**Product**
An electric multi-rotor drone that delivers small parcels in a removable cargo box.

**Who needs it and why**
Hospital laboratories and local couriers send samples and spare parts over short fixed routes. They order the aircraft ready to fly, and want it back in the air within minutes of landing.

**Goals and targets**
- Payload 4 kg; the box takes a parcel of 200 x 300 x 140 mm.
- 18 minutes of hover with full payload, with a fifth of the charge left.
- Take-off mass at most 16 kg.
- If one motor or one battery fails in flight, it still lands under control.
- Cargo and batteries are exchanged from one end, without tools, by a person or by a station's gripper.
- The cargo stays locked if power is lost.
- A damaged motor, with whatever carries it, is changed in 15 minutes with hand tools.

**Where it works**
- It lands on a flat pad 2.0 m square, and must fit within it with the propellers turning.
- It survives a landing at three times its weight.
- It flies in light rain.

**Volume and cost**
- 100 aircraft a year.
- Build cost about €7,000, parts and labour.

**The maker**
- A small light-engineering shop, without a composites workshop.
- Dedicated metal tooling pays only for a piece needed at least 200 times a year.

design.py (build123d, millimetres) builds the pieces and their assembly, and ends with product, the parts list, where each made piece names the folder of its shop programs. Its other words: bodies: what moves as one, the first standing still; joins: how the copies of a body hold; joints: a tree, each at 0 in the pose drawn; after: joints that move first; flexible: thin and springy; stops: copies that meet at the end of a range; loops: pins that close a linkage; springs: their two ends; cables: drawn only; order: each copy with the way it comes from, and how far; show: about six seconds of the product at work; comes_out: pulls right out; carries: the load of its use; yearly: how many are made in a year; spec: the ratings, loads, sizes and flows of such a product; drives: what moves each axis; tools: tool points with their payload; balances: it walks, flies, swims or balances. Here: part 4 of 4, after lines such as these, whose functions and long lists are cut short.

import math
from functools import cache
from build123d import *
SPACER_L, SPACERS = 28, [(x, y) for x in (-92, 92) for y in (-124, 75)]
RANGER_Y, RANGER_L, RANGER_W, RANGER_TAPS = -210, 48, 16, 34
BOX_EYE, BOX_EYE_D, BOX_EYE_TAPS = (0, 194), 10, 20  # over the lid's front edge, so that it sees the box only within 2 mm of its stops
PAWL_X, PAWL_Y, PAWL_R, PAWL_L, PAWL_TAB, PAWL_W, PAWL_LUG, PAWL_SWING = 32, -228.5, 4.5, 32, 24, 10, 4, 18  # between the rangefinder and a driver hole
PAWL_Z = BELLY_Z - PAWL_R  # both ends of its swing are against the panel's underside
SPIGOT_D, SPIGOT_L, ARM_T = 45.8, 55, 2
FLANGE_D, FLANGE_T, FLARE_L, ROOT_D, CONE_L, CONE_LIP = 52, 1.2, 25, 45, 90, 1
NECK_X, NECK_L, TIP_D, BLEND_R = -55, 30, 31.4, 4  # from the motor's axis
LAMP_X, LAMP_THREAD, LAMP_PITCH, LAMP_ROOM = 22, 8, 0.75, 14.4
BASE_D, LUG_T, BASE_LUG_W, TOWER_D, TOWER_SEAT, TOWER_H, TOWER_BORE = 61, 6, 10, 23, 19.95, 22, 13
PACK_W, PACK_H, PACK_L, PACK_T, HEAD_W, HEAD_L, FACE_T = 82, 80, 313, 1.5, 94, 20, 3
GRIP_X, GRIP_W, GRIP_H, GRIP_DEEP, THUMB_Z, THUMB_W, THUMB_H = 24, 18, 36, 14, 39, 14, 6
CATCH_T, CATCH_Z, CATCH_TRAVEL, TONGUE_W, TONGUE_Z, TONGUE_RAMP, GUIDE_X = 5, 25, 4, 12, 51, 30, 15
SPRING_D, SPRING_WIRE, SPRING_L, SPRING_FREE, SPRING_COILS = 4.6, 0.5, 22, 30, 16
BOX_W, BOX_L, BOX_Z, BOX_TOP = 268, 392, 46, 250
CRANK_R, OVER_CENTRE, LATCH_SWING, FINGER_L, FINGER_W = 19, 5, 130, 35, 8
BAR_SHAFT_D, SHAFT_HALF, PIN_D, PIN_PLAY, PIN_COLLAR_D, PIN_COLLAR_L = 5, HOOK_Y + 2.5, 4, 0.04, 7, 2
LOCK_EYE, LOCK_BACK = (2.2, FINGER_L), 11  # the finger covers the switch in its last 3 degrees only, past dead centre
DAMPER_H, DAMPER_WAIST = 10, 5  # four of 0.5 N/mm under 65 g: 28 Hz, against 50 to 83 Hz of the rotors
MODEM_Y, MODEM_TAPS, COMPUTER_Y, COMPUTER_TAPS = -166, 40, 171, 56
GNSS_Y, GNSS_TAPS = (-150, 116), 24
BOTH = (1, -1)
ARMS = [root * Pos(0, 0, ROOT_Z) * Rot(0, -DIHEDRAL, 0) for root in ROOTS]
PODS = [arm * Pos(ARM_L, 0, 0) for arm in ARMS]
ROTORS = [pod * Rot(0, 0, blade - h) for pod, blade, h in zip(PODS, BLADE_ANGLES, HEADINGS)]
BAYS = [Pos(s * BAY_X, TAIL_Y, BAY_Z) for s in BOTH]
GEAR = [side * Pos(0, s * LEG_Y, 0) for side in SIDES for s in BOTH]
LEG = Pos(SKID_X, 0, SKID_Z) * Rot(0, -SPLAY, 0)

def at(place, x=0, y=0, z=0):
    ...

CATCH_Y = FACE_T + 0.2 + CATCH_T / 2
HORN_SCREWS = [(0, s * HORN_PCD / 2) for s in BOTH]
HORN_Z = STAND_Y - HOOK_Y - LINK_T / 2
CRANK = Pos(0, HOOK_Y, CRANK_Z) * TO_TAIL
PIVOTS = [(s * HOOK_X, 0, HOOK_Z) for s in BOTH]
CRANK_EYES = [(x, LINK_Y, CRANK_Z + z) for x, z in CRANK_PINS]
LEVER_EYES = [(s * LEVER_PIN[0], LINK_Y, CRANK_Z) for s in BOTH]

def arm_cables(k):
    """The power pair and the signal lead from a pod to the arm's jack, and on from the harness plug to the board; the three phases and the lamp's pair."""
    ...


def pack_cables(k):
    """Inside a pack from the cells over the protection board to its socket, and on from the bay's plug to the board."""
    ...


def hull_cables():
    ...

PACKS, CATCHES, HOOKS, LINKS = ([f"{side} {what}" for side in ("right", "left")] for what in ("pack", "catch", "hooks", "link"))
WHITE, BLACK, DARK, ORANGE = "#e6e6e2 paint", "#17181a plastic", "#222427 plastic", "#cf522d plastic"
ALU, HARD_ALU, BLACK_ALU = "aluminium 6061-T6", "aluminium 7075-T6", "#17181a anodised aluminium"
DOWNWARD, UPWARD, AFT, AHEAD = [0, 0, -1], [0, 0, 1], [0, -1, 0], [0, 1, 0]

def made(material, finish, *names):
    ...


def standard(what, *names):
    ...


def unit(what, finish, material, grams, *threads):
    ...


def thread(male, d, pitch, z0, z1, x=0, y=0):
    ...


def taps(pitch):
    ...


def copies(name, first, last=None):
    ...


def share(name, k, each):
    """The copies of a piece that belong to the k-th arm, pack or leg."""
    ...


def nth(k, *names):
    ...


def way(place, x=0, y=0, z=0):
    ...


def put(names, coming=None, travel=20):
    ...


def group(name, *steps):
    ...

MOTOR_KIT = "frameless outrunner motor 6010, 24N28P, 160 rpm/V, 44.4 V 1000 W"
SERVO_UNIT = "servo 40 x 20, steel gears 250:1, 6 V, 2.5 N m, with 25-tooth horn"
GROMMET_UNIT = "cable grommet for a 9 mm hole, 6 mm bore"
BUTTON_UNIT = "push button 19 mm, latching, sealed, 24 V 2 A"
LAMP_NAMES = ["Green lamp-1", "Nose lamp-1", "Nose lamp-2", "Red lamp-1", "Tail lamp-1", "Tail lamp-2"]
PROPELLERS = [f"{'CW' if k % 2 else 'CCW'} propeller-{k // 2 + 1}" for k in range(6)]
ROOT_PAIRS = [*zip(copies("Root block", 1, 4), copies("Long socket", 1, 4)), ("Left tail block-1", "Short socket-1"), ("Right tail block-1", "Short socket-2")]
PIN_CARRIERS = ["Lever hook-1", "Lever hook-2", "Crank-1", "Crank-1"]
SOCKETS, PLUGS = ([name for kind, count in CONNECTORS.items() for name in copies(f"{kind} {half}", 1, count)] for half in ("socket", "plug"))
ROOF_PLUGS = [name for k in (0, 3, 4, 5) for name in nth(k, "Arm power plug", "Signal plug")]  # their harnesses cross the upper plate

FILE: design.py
def arm_steps(k):
    up, down = way(PODS[k], z=1), way(PODS[k], z=-1)
    rings = [share(f"Bearing {ring} ring", k, 2) for ring in ("outer", "inner")]
    base, stator, bell, ring, shaft, shim, clip, arm, cover, pad, esc = nth(k, "Motor base", "Stator", "Bell", "Magnet ring", "Motor shaft", "Shim", "Shaft clip", "Arm", "Pod cover", "Thermal pad", "Speed controller")
    inward, outward = way(ARMS[k], x=-1), way(ARMS[k], x=1)
    return [group(f"bell {k + 1}", put(bell), put(shaft, up, 40), put(ring, down), put(nth(k, "Wave washer"), down, 30)),  # balanced on a stand to G 6.3
            group(f"motor {k + 1}", put(base), put([r[0] for r in rings], down), put([r[1] for r in rings], up), put(stator, up), put(f"@bell {k + 1}", up, 40),
                  put(shim, down), put(clip, way(ROTORS[k], x=-1), 9)),
            group(f"cover {k + 1}", put(cover), put(pad, up), put(esc, up), put(LAMP_NAMES[k], down), put(nth(k, "Lamp nut"), up, 10)),
            group(f"pod {k + 1}", put(nth(k, "Pod")), put(share("Motor post", k, 4), down), put(nth(k, "Neck bung"), inward, 50)),
            group(f"arm {k + 1}", put(nth(k, "Arm root")), put(arm, outward, SPIGOT_L + CONE_L + 5), put(f"@pod {k + 1}", outward, NECK_L + 5),
                  put(nth(k, "Pod pin"), up, 10), put(nth(k, "Nut bar"), inward, 55), put(f"@motor {k + 1}", up, 50), put(f"@cover {k + 1}", down), put(share("Pod screw", k, 4), down),
                  put(nth(k, "Cable bung"), inward, 10), put(nth(k, "Arm jack"), inward, 15),
                  put(nth(k, "Harness plug"), inward, 15))]  # the harness has the slack to reach out of the socket's mouth


def fit_arm(k):
    return [*arm_steps(k), put(f"@arm {k + 1}", way(ARMS[k], x=1), 70), put(share("Arm screw", k, 2), way(ARMS[k], z=1))]


def root_steps(k):
    block, socket = ROOT_PAIRS[k]
    outward = way(ARMS[k], x=1)
    seal = [put(nth(k, "Collar"), outward, 35), put(nth(k, "Collar gasket"), UPWARD, 35)] if k < 4 else [put(nth(k - 4, "Shoulder seal"), outward, 10)]
    return [group(f"root {k + 1}", put(block), put(nth(k, "Block pin"), DOWNWARD, 10), put(nth(k + 6, "Block pin"), UPWARD, 10), put(socket, outward),
                  put(nth(k, "Socket pin"), way(ARMS[k], y=1), 10), *seal),
            put(f"@root {k + 1}", UPWARD), put(share("Lower screw", k, 2), DOWNWARD)]


def hook_steps(k):
    forward, aft = share("Hook hub", k, 2)
    return [group(f"lever hook {k + 1}", put(nth(k, "Lever hook")), put(forward, AFT, 10), put(nth(k, "Link pin"), AFT, 10)),
            group(f"hook {k + 1}", put(nth(k, "Hook")), put(aft, AHEAD, 10)),
            put(nth(k, "Hook shaft"), AFT, 2 * SHAFT_HALF), put(f"@lever hook {k + 1}", AHEAD), put(f"@hook {k + 1}", AFT), put(share("Hub pin", k, 2), [BOTH[k], 0, 0], 12)]


def pack_steps(k):
    tub, head, lid, face, catch, spring, cells, board, socket = nth(k, "Pack tub", "Pack head", "Pack lid", "Pack face", "Pack catch", "Catch spring", "Cell block", "Protection board", "Pack socket")
    return [group(f"catch {k + 1}", put(catch), put(spring, DOWNWARD, 10)),
            group(PACKS[k], put(tub), put(socket, AHEAD), put(board, UPWARD, 80), put(share("Protection screw", k, 4), UPWARD, 80), put(cells, UPWARD, 90),
                  put(lid, UPWARD), put(share("Lid screw", k, 6), UPWARD), put(nth(k, "Vent patch"), UPWARD), put(head, AFT), put(f"@catch {k + 1}", AFT), put(face, AFT, 25), put(share("Face screw", k, 4), AFT)),
            put("@" + PACKS[k], AFT, PACK_L + 10)]


def gear_steps(k):
    legs, first, second = [], *(way(GEAR[2 * k], y=s) for s in BOTH)
    for n in (2 * k, 2 * k + 1):
        along = way(GEAR[n] * LEG, z=1)
        legs.append(group(f"leg {n + 1}", put(nth(n, "Tee")), put(nth(n, "Leg"), along, 40), put(nth(n, "Leg socket"), along, 35), put(nth(n, "Bumper"), DOWNWARD, 5)))
    fixings = [step for n, out, back in ((2 * k, first, second), (2 * k + 1, second, first))
               for step in (put(nth(n, "Leg bolt"), out, 35), put(nth(n, "Leg nut"), back, 10), put(nth(n, "Skid cap"), out, 30))]
    return [*legs, group(f"skid {k + 1}", put(nth(k, "Skid")), put(f"@leg {2 * k + 1}", first, 140), put(nth(k, "Box rail"), second, 25), put(f"@leg {2 * k + 2}", second, 140), *fixings)]


ORDER = [
    group("forward beam", put("Leg beam-1"), put(copies("Shaft bush", 1, 2), AHEAD, 10)),
    group("aft beam", put("Leg beam-2"), put(copies("Shaft bush", 3, 4), AFT, 10)),
    group("crank", put("Crank-1"), put(copies("Link pin", 3, 4), AFT, 10)),
    group("latch drive", put("Servo stand-1"), put(["Stop pin-1"], AFT, 10), put("Lock switch-1", AHEAD, 30), put("Switch nut-1", AHEAD, 10),
          put(["Servo case-1", "Servo horn-1"], AFT, 35),
          put(copies("Servo screw", 1, 4), AFT), put("@crank", AFT, 10), put(copies("Horn screw", 1, 2), AFT)),
    put("Lower plate-1"), put(copies("Standoff", 1, 8), DOWNWARD), put(copies("Grommet", 1, 2), UPWARD, 5),
    put("@latch drive", UPWARD), put(copies("Lower screw", 13, 14), DOWNWARD),
    put("@forward beam", DOWNWARD), put("@aft beam", DOWNWARD), put(copies("Beam screw", 1, 8), UPWARD), *hook_steps(0), *hook_steps(1),
    *(step for k in range(2) for step in (group(LINKS[k], put(nth(k, "Link")), put(nth(k, "Link bush") + nth(k + 2, "Link bush"), AFT, 10)), put("@" + LINKS[k], AFT, 10))),
    put(copies("Pin clip", 1, 4), [-1, 0, 0], 6),
    put(["Rangefinder-1", "Box switch-1"], DOWNWARD), put(copies("Unit screw", 5, 8), UPWARD),
    put(["Modem-1", "Computer-1"], UPWARD), put(copies("Unit screw", 1, 4), DOWNWARD),
    group("board", put("Distribution board-1"), put(SOCKETS, UPWARD)),
    put("@board", UPWARD), put(copies("Board screw", 1, 4) + copies("Damper", 1, 4), UPWARD), put("Flight controller-1", UPWARD), put(copies("Controller screw", 1, 4), UPWARD),
    *(step for k in range(6) for step in root_steps(k)),
    *(group(f"plug {k + 1}", put(nth(k, "Bay plug")), put(share("Plug grommet", k, 2), AHEAD, 5)) for k in range(2)),
    group("bays", put("Bulkhead-1"), put("@plug 1", AHEAD), put("@plug 2", AHEAD), put(copies("Plug washer", 1, 4), AHEAD), put(copies("Bay plug screw", 1, 4), AHEAD), put(copies("Bay wall", 1, 4), AFT, 10)),
    put("@bays", UPWARD, 100), put(copies("Bay screw", 1, 12), DOWNWARD, 70), put([plug for plug in PLUGS if plug not in ROOF_PLUGS], UPWARD),
    group("roof", put("Upper plate-1"), put(copies("Canopy spacer", 1, 4) + copies("Satellite antenna", 1, 2) + copies("Cable clip", 1, 4), UPWARD), put(copies("Spacer screw", 1, 4) + copies("Unit screw", 9, 12), DOWNWARD)),
    put("@roof", UPWARD), put(copies("Upper screw", 1, 12) + copies("Bay screw", 13, 22), UPWARD), put(ROOF_PLUGS, UPWARD, 90),
    *pack_steps(0), *pack_steps(1),  # in use the packs go in last, and their catches snap behind the tail panel; here they go before it
    group("tail", put("Tail panel-1"), *(put(nth(k, "Button body", "Button cap"), AFT, 35) for k in range(2)), put(copies("Button nut", 1, 2), AHEAD, 30), put(["Main switch-1", "Status lamp-1"], AFT, 25),
          put("Tail gasket-1", UPWARD, 45)),
    group("nose", put("Nose-1"), {"put": ["Camera-1"], "path": [[0, 0, 20], [0, -50, 0]]}, put(copies("Camera", 2, 3), AFT, 50), put("Nose gasket-1", UPWARD, 45)),
    {"put": ["@tail"], "path": [[0, -10.8, 0], [0, 0, 0.9], [0, -40, 0]]}, put("@nose", AHEAD, 30), put(copies("Panel screw", 1, 4), DOWNWARD), put(copies("Panel screw", 5, 8), UPWARD),
    *(step for k in range(6) for step in fit_arm(k)),
    group("belly", put("Belly-1"), put(copies("Antenna seal", 1, 4), DOWNWARD), put(copies("Whip antenna", 1, 4) + ["Landing camera-1"], DOWNWARD), put(copies("Antenna nut", 1, 4), UPWARD)),
    group("canopy", put("Canopy-1"), put("Antenna pad-1", UPWARD), put("Cone antenna-1", UPWARD)),
    put("@belly", DOWNWARD, 120), put(copies("Shell screw", 5, 8), DOWNWARD), put("@canopy", UPWARD, 80), put(copies("Canopy seal", 1, 4), UPWARD), put(copies("Shell screw", 1, 4), UPWARD),
    *gear_steps(0), *gear_steps(1),
    group("landing gear", put("@skid 1"), put("Cross bar-1", [-1, 0, 0]), put("@skid 2", [-1, 0, 0])),
    put("@landing gear", DOWNWARD, 30), {"put": copies("Leg socket screw", 1, 8), "path": [[0, 0, -60], [0, 400, 0]]},
    *(put(names, way(PODS[k], z=1)) for k in range(6) for names in (PROPELLERS[k], nth(k, "Propeller cap"), share("Propeller screw", k, 2))),
    group("box", put("Box wrap-1"), *(put(nth(k, "Box runner"), [s, 0, 0]) for k, s in enumerate(BOTH)), put(copies("Floor strip", 1, 2), DOWNWARD),
          put("Box end-1", AHEAD, 30), put("Floor grid-1", AFT, BOX_L), put("Liner-1", AFT, BOX_L), put("Box end-2", AFT, 30), put("Box lid-1", UPWARD, 40)),
    put("@box", AFT, BOX_L + 50),
    put("Box pawl-1", AFT, 70), put("Pawl pin-1", [1, 0, 0]),  # in use the box goes in last, and lifts the pawl; here it goes in before it
]

product = {
    "name": "Delivery hexacopter with cargo box",
    "yearly": 100,
    "pieces": {
        **made(ALU, BLACK_ALU, "Root block", "Left tail block", "Right tail block", "Long socket", "Short socket", "Pod cover", "Motor base", "Bell",
               "Propeller cap", "Leg socket", "Cross bar", "Servo stand", "Link"),
        **made(HARD_ALU, BLACK_ALU, "Lower plate", "Upper plate", "Leg beam", "Leg", "Skid"),
        **made("ASA", "#e6e6e2 plastic", "Canopy", "Belly"),
        **made("PA12", WHITE, "Tail panel", "Nose", "Collar"),
        **made("PA6-GF30", WHITE, "Arm root", "Pod"),
        **made("PA12", BLACK, "Bay wall", "Bulkhead", "Tee", "Box rail", "Pack head"),
        **made("PA12", "#17181a paint", "Pack lid"),
        **made("PC-ABS V0", BLACK, "Pack tub"),
        **made("PA12", DARK, "Pack face"),
        **made("PA12", "#9a9da1 plastic", "Pack catch"),
        **made("stainless steel 304", "stainless steel", "Hook", "Lever hook", "Hook hub", "Hook shaft", "Crank", "Link pin", "Catch spring", "Nut bar", "Box pawl"),
        **made("stainless steel 420", "stainless steel", "Motor shaft"),
        **made("PP", ORANGE, "Box wrap", "Box end", "Box runner", "Floor strip"),
        "Box lid": {"folder": "box_lid", "material": "PP", "finish": ORANGE, "flexible": True},  # its ends are sprung open to tuck the tabs in
        **made("foam", "white foam", "Liner", "Cable bung", "Neck bung"),  # closed-cell polyethylene
        **made("foam", "#3a3c3f foam", "Shoulder seal"),
        **made("plywood", "plywood", "Floor grid"),
        **made("FR4", "black plastic", "Distribution board"),
        # The machine screws are stainless, with a locking patch on the thread, and the plain nuts get thread locker; their names here say neither
        **standard("ISO7380 M3x6", "Board screw", "Controller screw", "Unit screw"),
        **standard("ISO7380 M3x8", "Beam screw", "Lower screw", "Upper screw", "Spacer screw", "Shell screw", "Horn screw", "Servo screw"),
        **standard("ISO7380 M3x16", "Propeller screw"),
        **standard("ISO7380 M3x25", "Pod screw"),
        **standard("ISO7380 M3x30", "Leg bolt"),
        **standard("ISO4762 M4x16", "Leg socket screw"),
        **standard("ISO7380 M4x10", "Arm screw"),
        **standard("ISO10511 M3", "Leg nut"),
        **standard("TAPPING 2.2x6.5", "Protection screw"),
        **standard("TAPPING 2.2x9.5", "Lid screw", "Face screw"),
        **standard("TAPPING 2.9x9.5", "Bay screw", "Panel screw", "Bay plug screw"),
        **standard("BEARING 696", "Bearing outer ring", "Bearing inner ring"),
        **standard("DIN6799 5", "Shaft clip"),
        **standard("DIN6799 3.2", "Pin clip"),
        **standard("ISO2338 6x28", "Stop pin"),
        **standard("ISO2338 3x18", "Pawl pin"),
        **standard("STANDOFF M3x12", "Standoff"),
        **standard("FOOT 10x3", "Bumper"),
        "Arm": unit("roll-wrapped carbon tube 35 x 33, white, cut to 368", WHITE, "carbon fibre", 61),
        "Skid cap": unit("rubber end cap for 16 mm tube, 26 across", "black rubber", "rubber EPDM", 10),
        **{name: unit(GROMMET_UNIT, "black rubber", "rubber EPDM", 0.3) for name in ("Grommet", "Plug grommet")},
        **{name: unit(f"self-adhesive EPDM foam tape 4 x 2, cut to {length}", "black foam", "foam", grams) for name, length, grams in (("Tail gasket", 390, 0.5), ("Nose gasket", 200, 0.3), ("Collar gasket", 85, 0.1))},
        "Plug washer": unit("large washer ISO 7093 M3", "stainless steel", "stainless steel 304", 0.4),
        "Wave washer": unit("wave spring washer 6.2 x 8.6, 0.9 free, 20 N at 0.5", "steel", "stainless spring steel 301", 0.1),
        "Motor post": unit("round spacer sleeve 3.2 x 5 x 18", "aluminium", ALU, 0.6),
        "Cable clip": unit("self-adhesive flat cable clip 16 x 16, for 11 x 3", BLACK, "PA6", 0.7),
        **{name: unit("slotted spring pin ISO 8752 3 x 6", "stainless steel", "stainless spring steel 301", 0.2) for name in ("Socket pin", "Block pin", "Pod pin")},
        "Hub pin": unit("slotted spring pin ISO 8752 2 x 8", "stainless steel", "stainless spring steel 301", 0.1),
        "Lamp nut": unit("panel nut M8 x 0.75, 12 across flats", "stainless steel", "stainless steel 304", 1.4, thread(False, LAMP_THREAD, LAMP_PITCH, 0, 2.5)),
        "Canopy seal": unit("sealing washer 3 x 9 x 1", "black rubber", "rubber EPDM", 0.1),
        "Shim": unit("shim ring 6 x 8.5 x 0.5", "steel", "stainless steel 304", 0.1),
        "Canopy spacer": unit(f"hexagon spacer M3 x {SPACER_L}, tapped through", "aluminium", ALU, 1.5, thread(False, 3, 0.5, 0, SPACER_L)),
        "Shaft bush": unit("flanged polymer plain bearing 5 x 7 x 5", "grey plastic", "acetal (POM)", 0.2),
        "Link bush": unit("polymer plain bearing 4 x 5.5 x 3", "grey plastic", "acetal (POM)", 0.1),
        "Stator": unit(MOTOR_KIT, "copper", "electrical steel M270-35A", 110),
        "Magnet ring": unit(MOTOR_KIT, "blackened steel", "mild steel S235", 52),
        "CCW propeller": unit("carbon propeller 22 x 6.6 inch, counterclockwise", BLACK, "carbon fibre", 48),
        "CW propeller": unit("carbon propeller 22 x 6.6 inch, clockwise", BLACK, "carbon fibre", 48),
        "Speed controller": unit("sensorless speed controller 12S 30 A, 100 V transistors, potted, DShot input, with current-limited 12 V lamp output", BLACK, "FR4", 22),
        "Thermal pad": unit("adhesive thermal pad 26 x 42 x 0.5", "grey rubber", "silicone", 1),
        **{f"{name} lamp": unit(f"LED position lamp 12 V 1 W, {colour}, M8 x 0.75", finish, "PC", 2, thread(True, LAMP_THREAD, LAMP_PITCH, -5, 0))
           for name, colour, finish in (("Green", "green", "#35d08a plastic"), ("Red", "red", "#e0303c plastic"), ("Tail", "white", "white plastic"), ("Nose", "white, smoked lens", DARK))},
        "Cell block": unit("Li-ion cell block 12S3P of 3.0 Ah 30 A 18650 cells, 44.4 V 9.0 Ah, with thermistor", "#3b6fb0 plastic", "steel DC01", 1700),
        "Protection board": unit("12S protection board 120 A for parallel packs, with 150 A fuse, balancer, precharge, two-way switch with ideal-diode mode, CAN, wake output and enable input, conformally coated", "green plastic", "FR4", 50),
        "Vent patch": unit("self-adhesive vent 19 x 0.3, ePTFE membrane on a polyester carrier, IP67, 1 L/min at 7 kPa", BLACK, "PET", 0.1),
        "Pack socket": unit("blind-mate battery socket 120 A with four signal blades, sealed, snap-in", BLACK, "PBT-GF30 V0", 13),
        "Bay plug": unit("blind-mate battery plug 120 A with four short signal blades and two guide pins", BLACK, "PBT-GF30 V0", 28),
        "Arm jack": unit("XT30 (2+2) socket, keyed, 30 A, with two signal pins", BLACK, "PA6 V0", 2),
        "Harness plug": unit("XT30 (2+2) plug, keyed, 30 A, with two signal pins", BLACK, "PA6 V0", 2),
        "Servo case": unit(SERVO_UNIT, BLACK, "PA6-GF30", 58),
        "Servo horn": unit(SERVO_UNIT, "aluminium", ALU, 7, *(thread(False, 3, 0.5, HORN_Z - 5, HORN_Z, x, y) for x, y in HORN_SCREWS)),
        "Lock switch": unit("inductive proximity switch M5 x 0.5, range 1.5 mm, 5 V", "stainless steel", "stainless steel 303", 3, thread(True, 5, 0.5, -LOCK_BACK, HORN_Z - 1.3)),
        "Switch nut": unit("thin nut M5 x 0.5", "stainless steel", "stainless steel 304", 0.6, thread(False, 5, 0.5, 0, 2.5)),
        "Box switch": unit("optical proximity switch 5 V, focused to a 1 mm spot at 13 mm", BLACK, "PC", 5, *taps(BOX_EYE_TAPS)),
        "Flight controller": unit("flight controller 5 V 3 W with two supply inputs, buzzer, IMU, barometer, compass and dual satellite receiver", DARK, ALU, 65),
        "Damper": unit("silicone gel bobbin 8 x 10, 0.5 N/mm, M3 stud and socket", "blue rubber", "silicone", 1.5, thread(True, 3, 0.5, -6, 0), thread(False, 3, 0.5, DAMPER_H - 5, DAMPER_H)),
        "Computer": unit("mission computer 19 V 8 W with heat sink", BLACK_ALU, ALU, 90, *taps(COMPUTER_TAPS)),
        "Modem": unit("mobile-network and telemetry modem, USB 5 V 3 W", "aluminium", ALU, 35, *taps(MODEM_TAPS)),
        "Rangefinder": unit("laser rangefinder 5 V 0.5 W", DARK, "PC", 14, *taps(RANGER_TAPS)),
        "Satellite antenna": unit("active satellite antenna 44 mm", "white plastic", "ABS", 24, *taps(GNSS_TAPS)),
        "Camera": unit("camera module 20 x 20, 5 V, with adhesive gasket", BLACK, "PC", 8),
        "Whip antenna": unit("whip antenna 148 mm, stud mount 1/4-36, with its own 1.13 coax and U.FL plug", BLACK, "ABS", 10, thread(True, 6.35, 0.706, -5.5, 0)),
        "Antenna seal": unit("sealing washer 6.5 x 12 x 1", "black rubber", "rubber EPDM", 0.1),
        "Antenna nut": unit("panel nut 1/4-36", "brass", "brass C360", 0.5, thread(False, 6.35, 0.706, 0, 2)),
        "Cone antenna": unit("telemetry antenna, cone radome", "#e6e6e2 plastic", "ASA", 6),
        "Antenna pad": unit("double-sided foam tape ring 6 x 27 x 0.8", "white foam", "foam", 0.1),
        "Landing camera": unit("sealed wide-angle camera 24 mm, 5 V, adhesive base", BLACK, "PC", 8),
        "Status lamp": unit("LED panel lamp 6 mm, 5 V, sealed", DARK, "PC", 1),
        "Button body": unit(BUTTON_UNIT, BLACK, "PA6-GF30", 9, thread(True, 19, 1, -14, 0)),
        "Button cap": unit(BUTTON_UNIT, "#c4c6c8 plastic", "PC", 1),
        "Button nut": unit("panel nut M19 x 1", "steel", "stainless steel 304", 3, thread(False, 19, 1, 0, 3)),
        "Main switch": unit("twin rocker switch 24 V 6 A, snap-in", DARK, "PA6 V0", 22),
        **{f"{kind} {half}": unit(f"{series} {half}, keyed, {rating}", finish, "PA6 V0", grams) for half in ("socket", "plug")
           for kind, series, rating, finish, grams in (("Arm power", "XT30", "30 A", "yellow plastic", 1), ("Supply", "XT90", "90 A", "yellow plastic", 7.5),
                                                       ("Signal", "JST GH 4-pin", "1 A", "white plastic", 0.2), ("Bus", "JST GH 10-pin", "1 A", "white plastic", 0.4),
                                                       ("Servo", "JST XH 3-pin", "3 A", "white plastic", 0.3), ("Computer", "JST XH 4-pin", "3 A", "white plastic", 0.4))},
    },
    "bodies": {
        "frame": ["Lower plate-1"],
        **{f"rotor {k + 1}": [*nth(k, "Bell", "Magnet ring", "Motor shaft", "Wave washer", "Shim", "Shaft clip", "Propeller cap"), PROPELLERS[k], *share("Bearing inner ring", k, 2), *share("Propeller screw", k, 2)] for k in range(6)},
        **{PACKS[k]: [*nth(k, "Pack tub", "Pack head", "Pack lid", "Vent patch", "Pack face", "Catch spring", "Cell block", "Protection board", "Pack socket"),
                      *share("Protection screw", k, 4), *share("Lid screw", k, 6), *share("Face screw", k, 4)] for k in range(2)},
        **{CATCHES[k]: nth(k, "Pack catch") for k in range(2)},
        "crank": ["Crank-1", "Servo horn-1", *copies("Horn screw", 1, 2), *copies("Link pin", 3, 4), *copies("Pin clip", 3, 4)],
        **{HOOKS[k]: nth(k, "Hook shaft", "Lever hook", "Hook", "Link pin", "Pin clip") + share("Hook hub", k, 2) + share("Hub pin", k, 2) for k in range(2)},
        **{LINKS[k]: nth(k, "Link", "Link bush") + nth(k + 2, "Link bush") for k in range(2)},
        "box pawl": ["Box pawl-1"],
        "box": ["Box wrap-1", "Box lid-1", *copies("Box end", 1, 2), *copies("Box runner", 1, 2), *copies("Floor strip", 1, 2), "Floor grid-1", "Liner-1"],
    },
    "joins": [
        *([socket, block, "glue"] for block, socket in ROOT_PAIRS),  # retaining compound
        *([*nth(k, "Socket pin"), holder, "press"] for k, pair in enumerate(ROOT_PAIRS) for holder in pair),
        *([pin, block, "press"] for k, (block, _) in enumerate(ROOT_PAIRS) for pin in nth(k, "Block pin") + nth(k + 6, "Block pin")),
        *([*nth(k, name, "Collar"), "glue"] for k in range(4) for name in ("Long socket", "Collar gasket")),
        *([*nth(k, "Shoulder seal", "Short socket"), "press"] for k in range(2)),
        ["Tail gasket-1", "Tail panel-1", "glue"], ["Nose gasket-1", "Nose-1", "glue"],
        *([*nth(k, a, b), how] for k in range(6) for a, b, how in (("Arm root", "Arm", "glue"), ("Pod", "Arm", "glue"), ("Pod pin", "Pod", "press"), ("Nut bar", "Arm root", "glue"),
                                                                  ("Cable bung", "Arm", "press"), ("Arm jack", "Cable bung", "press"), ("Harness plug", "Arm jack", "press"))),
        *([*nth(k, "Neck bung", "Pod"), "press"] for k in range(6)),
        *([sleeve, *nth(k, "Pod"), "glue"] for k in range(6) for sleeve in share("Motor post", k, 4)),  # epoxy, cured on a plate whose four pins set their pitch
        *([*nth(k, a, b), how] for k in range(6) for a, b, how in (("Stator", "Motor base", "glue"), ("Magnet ring", "Bell", "glue"), ("Motor shaft", "Bell", "press"),
                                                                  ("Thermal pad", "Pod cover", "glue"), ("Speed controller", "Thermal pad", "glue"))),
        *([ring, *nth(k, "Motor base"), "press"] for k in range(6) for ring in share("Bearing outer ring", k, 2)),
        *([ring, *nth(k, "Motor shaft"), "glue"] for k in range(6) for ring in share("Bearing inner ring", k, 2)),  # a medium retaining compound, cured under the wave washer's preload
        *([hook, hub, "weld"] for k in range(2) for hook, hub in zip(nth(k, "Lever hook", "Hook"), share("Hook hub", k, 2))),  # TIG
        *([pin, carrier, "weld"] for pin, carrier in zip(copies("Link pin", 1, 4), PIN_CARRIERS)),  # TIG, from the back
        *([*nth(k, "Hub pin"), holder, "press"] for k in range(4) for holder in nth(k, "Hook hub") + nth(k // 2, "Hook shaft")),
        *([*nth(k, name, "Pack tub"), "glue"] for k in range(2) for name in ("Pack head", "Pack lid", "Cell block")),  # the lid and the cells are bedded in silicone
        *([*nth(k, "Vent patch", "Pack lid"), "glue"] for k in range(2)),  # on the outside, so that the gas of a venting cell lifts it off
        *([*nth(k, "Pack socket", "Pack tub"), "snap"] for k in range(2)),
        *([*nth(k, "Plug grommet"), *nth(k // 2, "Bay plug"), "snap"] for k in range(4)),
        *([*nth(k, "Link bush"), *nth(k % 2, "Link"), "press"] for k in range(4)),
        *([*nth(k, "Shaft bush"), *nth(k // 2, "Leg beam"), "press"] for k in range(4)),
        *([clip, "Upper plate-1", "glue"] for clip in copies("Cable clip", 1, 4)),
        ["Stop pin-1", "Servo stand-1", "press"],
        ["Pawl pin-1", "Tail panel-1", "press"],
        *([grommet, "Lower plate-1", "snap"] for grommet in copies("Grommet", 1, 2)),
        *([standoff, "Lower plate-1", "press"] for standoff in copies("Standoff", 1, 8)),  # self-clinching, of the hardened kind for hard sheet
        *([*nth(k, a, b), "glue"] for k in range(4) for a, b in (("Leg", "Tee"), ("Bumper", "Leg socket"))),
        *([*nth(k, name), *nth(k // 2, "Skid"), how] for k in range(4) for name, how in (("Tee", "glue"), ("Skid cap", "press"))),
        ["Cross bar-1", "Tee-1", "glue"], ["Cross bar-1", "Tee-4", "glue"],
        *([socket, "Distribution board-1", "solder"] for socket in SOCKETS),
        *([plug, socket, "press"] for plug, socket in zip(PLUGS, SOCKETS)),  # the XT plugs hold by their contacts' grip, the JST plugs by a latch
        *([camera, "Nose-1", "glue"] for camera in copies("Camera", 1, 3)),
        ["Antenna pad-1", "Canopy-1", "glue"], ["Cone antenna-1", "Antenna pad-1", "glue"], ["Landing camera-1", "Belly-1", "glue"],
        ["Main switch-1", "Tail panel-1", "snap"], ["Status lamp-1", "Tail panel-1", "glue"],
        *([piece, "Box wrap-1", "weld"] for name in ("Box end", "Box runner", "Floor strip") for piece in copies(name, 1, 2)),  # ultrasonic
        ["Floor grid-1", "Box wrap-1", "rests"], ["Liner-1", "Floor grid-1", "rests"],  # the lid is held by its tabs in the ends' slots
    ],
    "joints": [
        *({"name": f"rotor {k + 1}", "type": "hinge", "on": "frame", "moves": f"rotor {k + 1}", "at": at(PODS[k], z=TOWER_H / 2), "axis": way(PODS[k], z=BOTH[k % 2])} for k in range(6)),
        # The servo ends the latch's opening itself. Links and hooks have no range of their own: they follow the crank, and the hooks open 68 and 60 degrees
        {"name": "latch", "type": "hinge", "on": "frame", "moves": "crank", "at": at(CRANK), "axis": AFT, "range": [0, LATCH_SWING]},
        *({"name": LINKS[k], "type": "hinge", "on": "crank", "moves": LINKS[k], "at": CRANK_EYES[k], "axis": AFT} for k in range(2)),
        *({"name": HOOKS[k], "type": "hinge", "on": "frame", "moves": HOOKS[k], "at": PIVOTS[k], "axis": [0, -s, 0]} for k, s in enumerate(BOTH)),
        # With the hooks open the box lies in its rails, 1 mm lower and clear of the bumpers; it leaves them after 280 mm
        {"name": "box", "type": "slide", "on": "frame", "moves": "box", "at": [0, 0, BOX_TOP], "axis": AFT, "range": [0, 400], "after": {"latch": LATCH_SWING, "box pawl": PAWL_SWING}, "comes_out": True},
        {"name": "box pawl", "type": "hinge", "on": "frame", "moves": "box pawl", "at": (PAWL_X, PAWL_Y, PAWL_Z), "axis": [1, 0, 0], "range": [0, PAWL_SWING]},
        *({"name": PACKS[k], "type": "slide", "on": "frame", "moves": PACKS[k], "at": at(BAYS[k], y=PACK_L / 2), "axis": AFT, "range": [0, PACK_L + 10],
           "after": {CATCHES[k]: CATCH_TRAVEL}, "comes_out": True} for k in range(2)),
        *({"name": CATCHES[k], "type": "slide", "on": PACKS[k], "moves": CATCHES[k], "at": at(BAYS[k], 0, CATCH_Y, THUMB_Z), "axis": DOWNWARD, "range": [0, CATCH_TRAVEL]} for k in range(2)),
    ],
    "loops": [{"between": [LINKS[k], HOOKS[k]], "at": LEVER_EYES[k], "axis": AFT} for k in range(2)],
    "stops": [{"joint": "latch", "at": 0, "between": ["Crank-1", "Stop pin-1"]}, {"joint": "box", "at": 0, "between": ["Box lid-1", "Nose-1"]},
              *({"joint": "box pawl", "at": end, "between": ["Box pawl-1", "Tail panel-1"]} for end in (0, PAWL_SWING)),
              *(stop for k in range(2) for stop in ({"joint": PACKS[k], "at": 0, "between": [*nth(k, "Pack head"), share("Bay wall", k, 2)[0]]},
                                                    {"joint": CATCHES[k], "at": 0, "between": nth(k, "Pack catch", "Pack head")},
                                                    {"joint": CATCHES[k], "at": CATCH_TRAVEL, "between": nth(k, "Pack catch", "Pack face")}))],
    "springs": [{"copy": f"Catch spring-{k + 1}", "from": [PACKS[k], at(BAYS[k], 0, CATCH_Y, CATCH_Z - SPRING_L)], "to": [CATCHES[k], at(BAYS[k], 0, CATCH_Y, CATCH_Z)]} for k in range(2)],
    # At 15 kg and a thrust coefficient of 0.06 a rotor hovers at 3550 rpm and 0.71 N m; at 5000 rpm and 1.42 N m (24 A) the six lift twice that weight.
    # With one motor out, four take 1.06 N m for the minute of a landing.
    "drives": [*({"joint": f"rotor {k + 1}", "by": nth(k, "Stator", "Magnet ring"), "rated": 0.9, "peak": 1.6, "speed": 5000 * 6} for k in range(6)),
               {"joint": "latch", "by": ["Servo case-1", "Servo horn-1"], "rated": 1, "peak": 2.5, "speed": 300}],
    "tools": [{"on": "Box wrap-1", "at": [0, 0, (BOX_Z + BOX_TOP) / 2], "payload_kg": 4}],
    "balances": True,
    # 44.4 V, 1.9 kW in hover; 5.2 kW peak is 148 A with the packs sagged to 35.5 V, 74 A each, and one pack alone carries the hover.
    #   Cells (90 A) > 150 A fuse and 120 A switch on the protection board > 120 A blind-mate plug > 10 AWG pair > XT90 > distribution board.
    #   The switch conducts both ways, so that braking current goes back into the cells; the board's clamp (82 V) takes only spikes, and its parts bear 100 V.
    #   Each pack starts as an ideal diode, and takes current back only once it is within 0.5 V of the bus, so that a full pack can't discharge into a spent one.
    #   Six XT30 > 16 AWG pair > jack in the arm's root > speed controller (24 A peak) > three phase leads > stator. No brakes or encoders: the motors run sensorless.
    #   Each controller makes its own lamp's 12 V. The harnesses run in braided sleeves where they cross metal edges.
    # Four converters on the board, each straight from the packs behind a fuse of its own:
    #   5 V, 1 A, twice: the flight controller's two inputs, on two plugs; it feeds the rangefinder, lock switch, status lamp and satellite antennas.
    #   19 V, 1 A: the computer, which feeds the modem, the cameras and the box switch; the modem has the four whips and the cone.
    #   24 V, 1 A, and from it 6 V, 3 A: the latch servo, 2.5 A stalled. It shuts only when the box switch sees the box at its stops.
    # Signals: each speed controller and the servo have a pulse line of their own. A CAN bus with two terminators links the flight controller, the packs and the computer.
    # On: the packs' 5 V wake line runs through the main switch and the power button to their enable inputs; once armed, the flight controller holds these too, through diodes.
    # Stop: the stop button closes, and pulls both enable inputs down; the packs' switches then cut every drive.
    # The leads to the bought units end in those units' own plugs, with slack to lift the shells; drawn as plain ends
    "cables": [*(c for k in range(6) for c in arm_cables(k)), *pack_cables(0), *pack_cables(1), *hull_cables()],
    "order": ORDER,
    "show": [{"move": {f"rotor {k + 1}": 1080 for k in range(6)}, "seconds": 2.5, "steady": True},
             {"move": {"latch": LATCH_SWING, "box pawl": PAWL_SWING}, "seconds": 0.8},
             {"move": {"box": 400}, "seconds": 1.2},
             {"move": {f"rotor {k + 1}": 1800 for k in range(6)}, "seconds": 1.5, "steady": True}],
    "carries": [{"on": ["Box wrap-1"], "newtons": 40}],
    "spec": {"grams": 10000, "volts": 44.4, "watts": 1900, "run_hours": 0.3,
             "loads": [{"on": f"Pod-{k + 1}", "newtons": 50, "way": UPWARD, "at": at(PODS[k])} for k in (0, 5)]},  # a rotor's full thrust
}
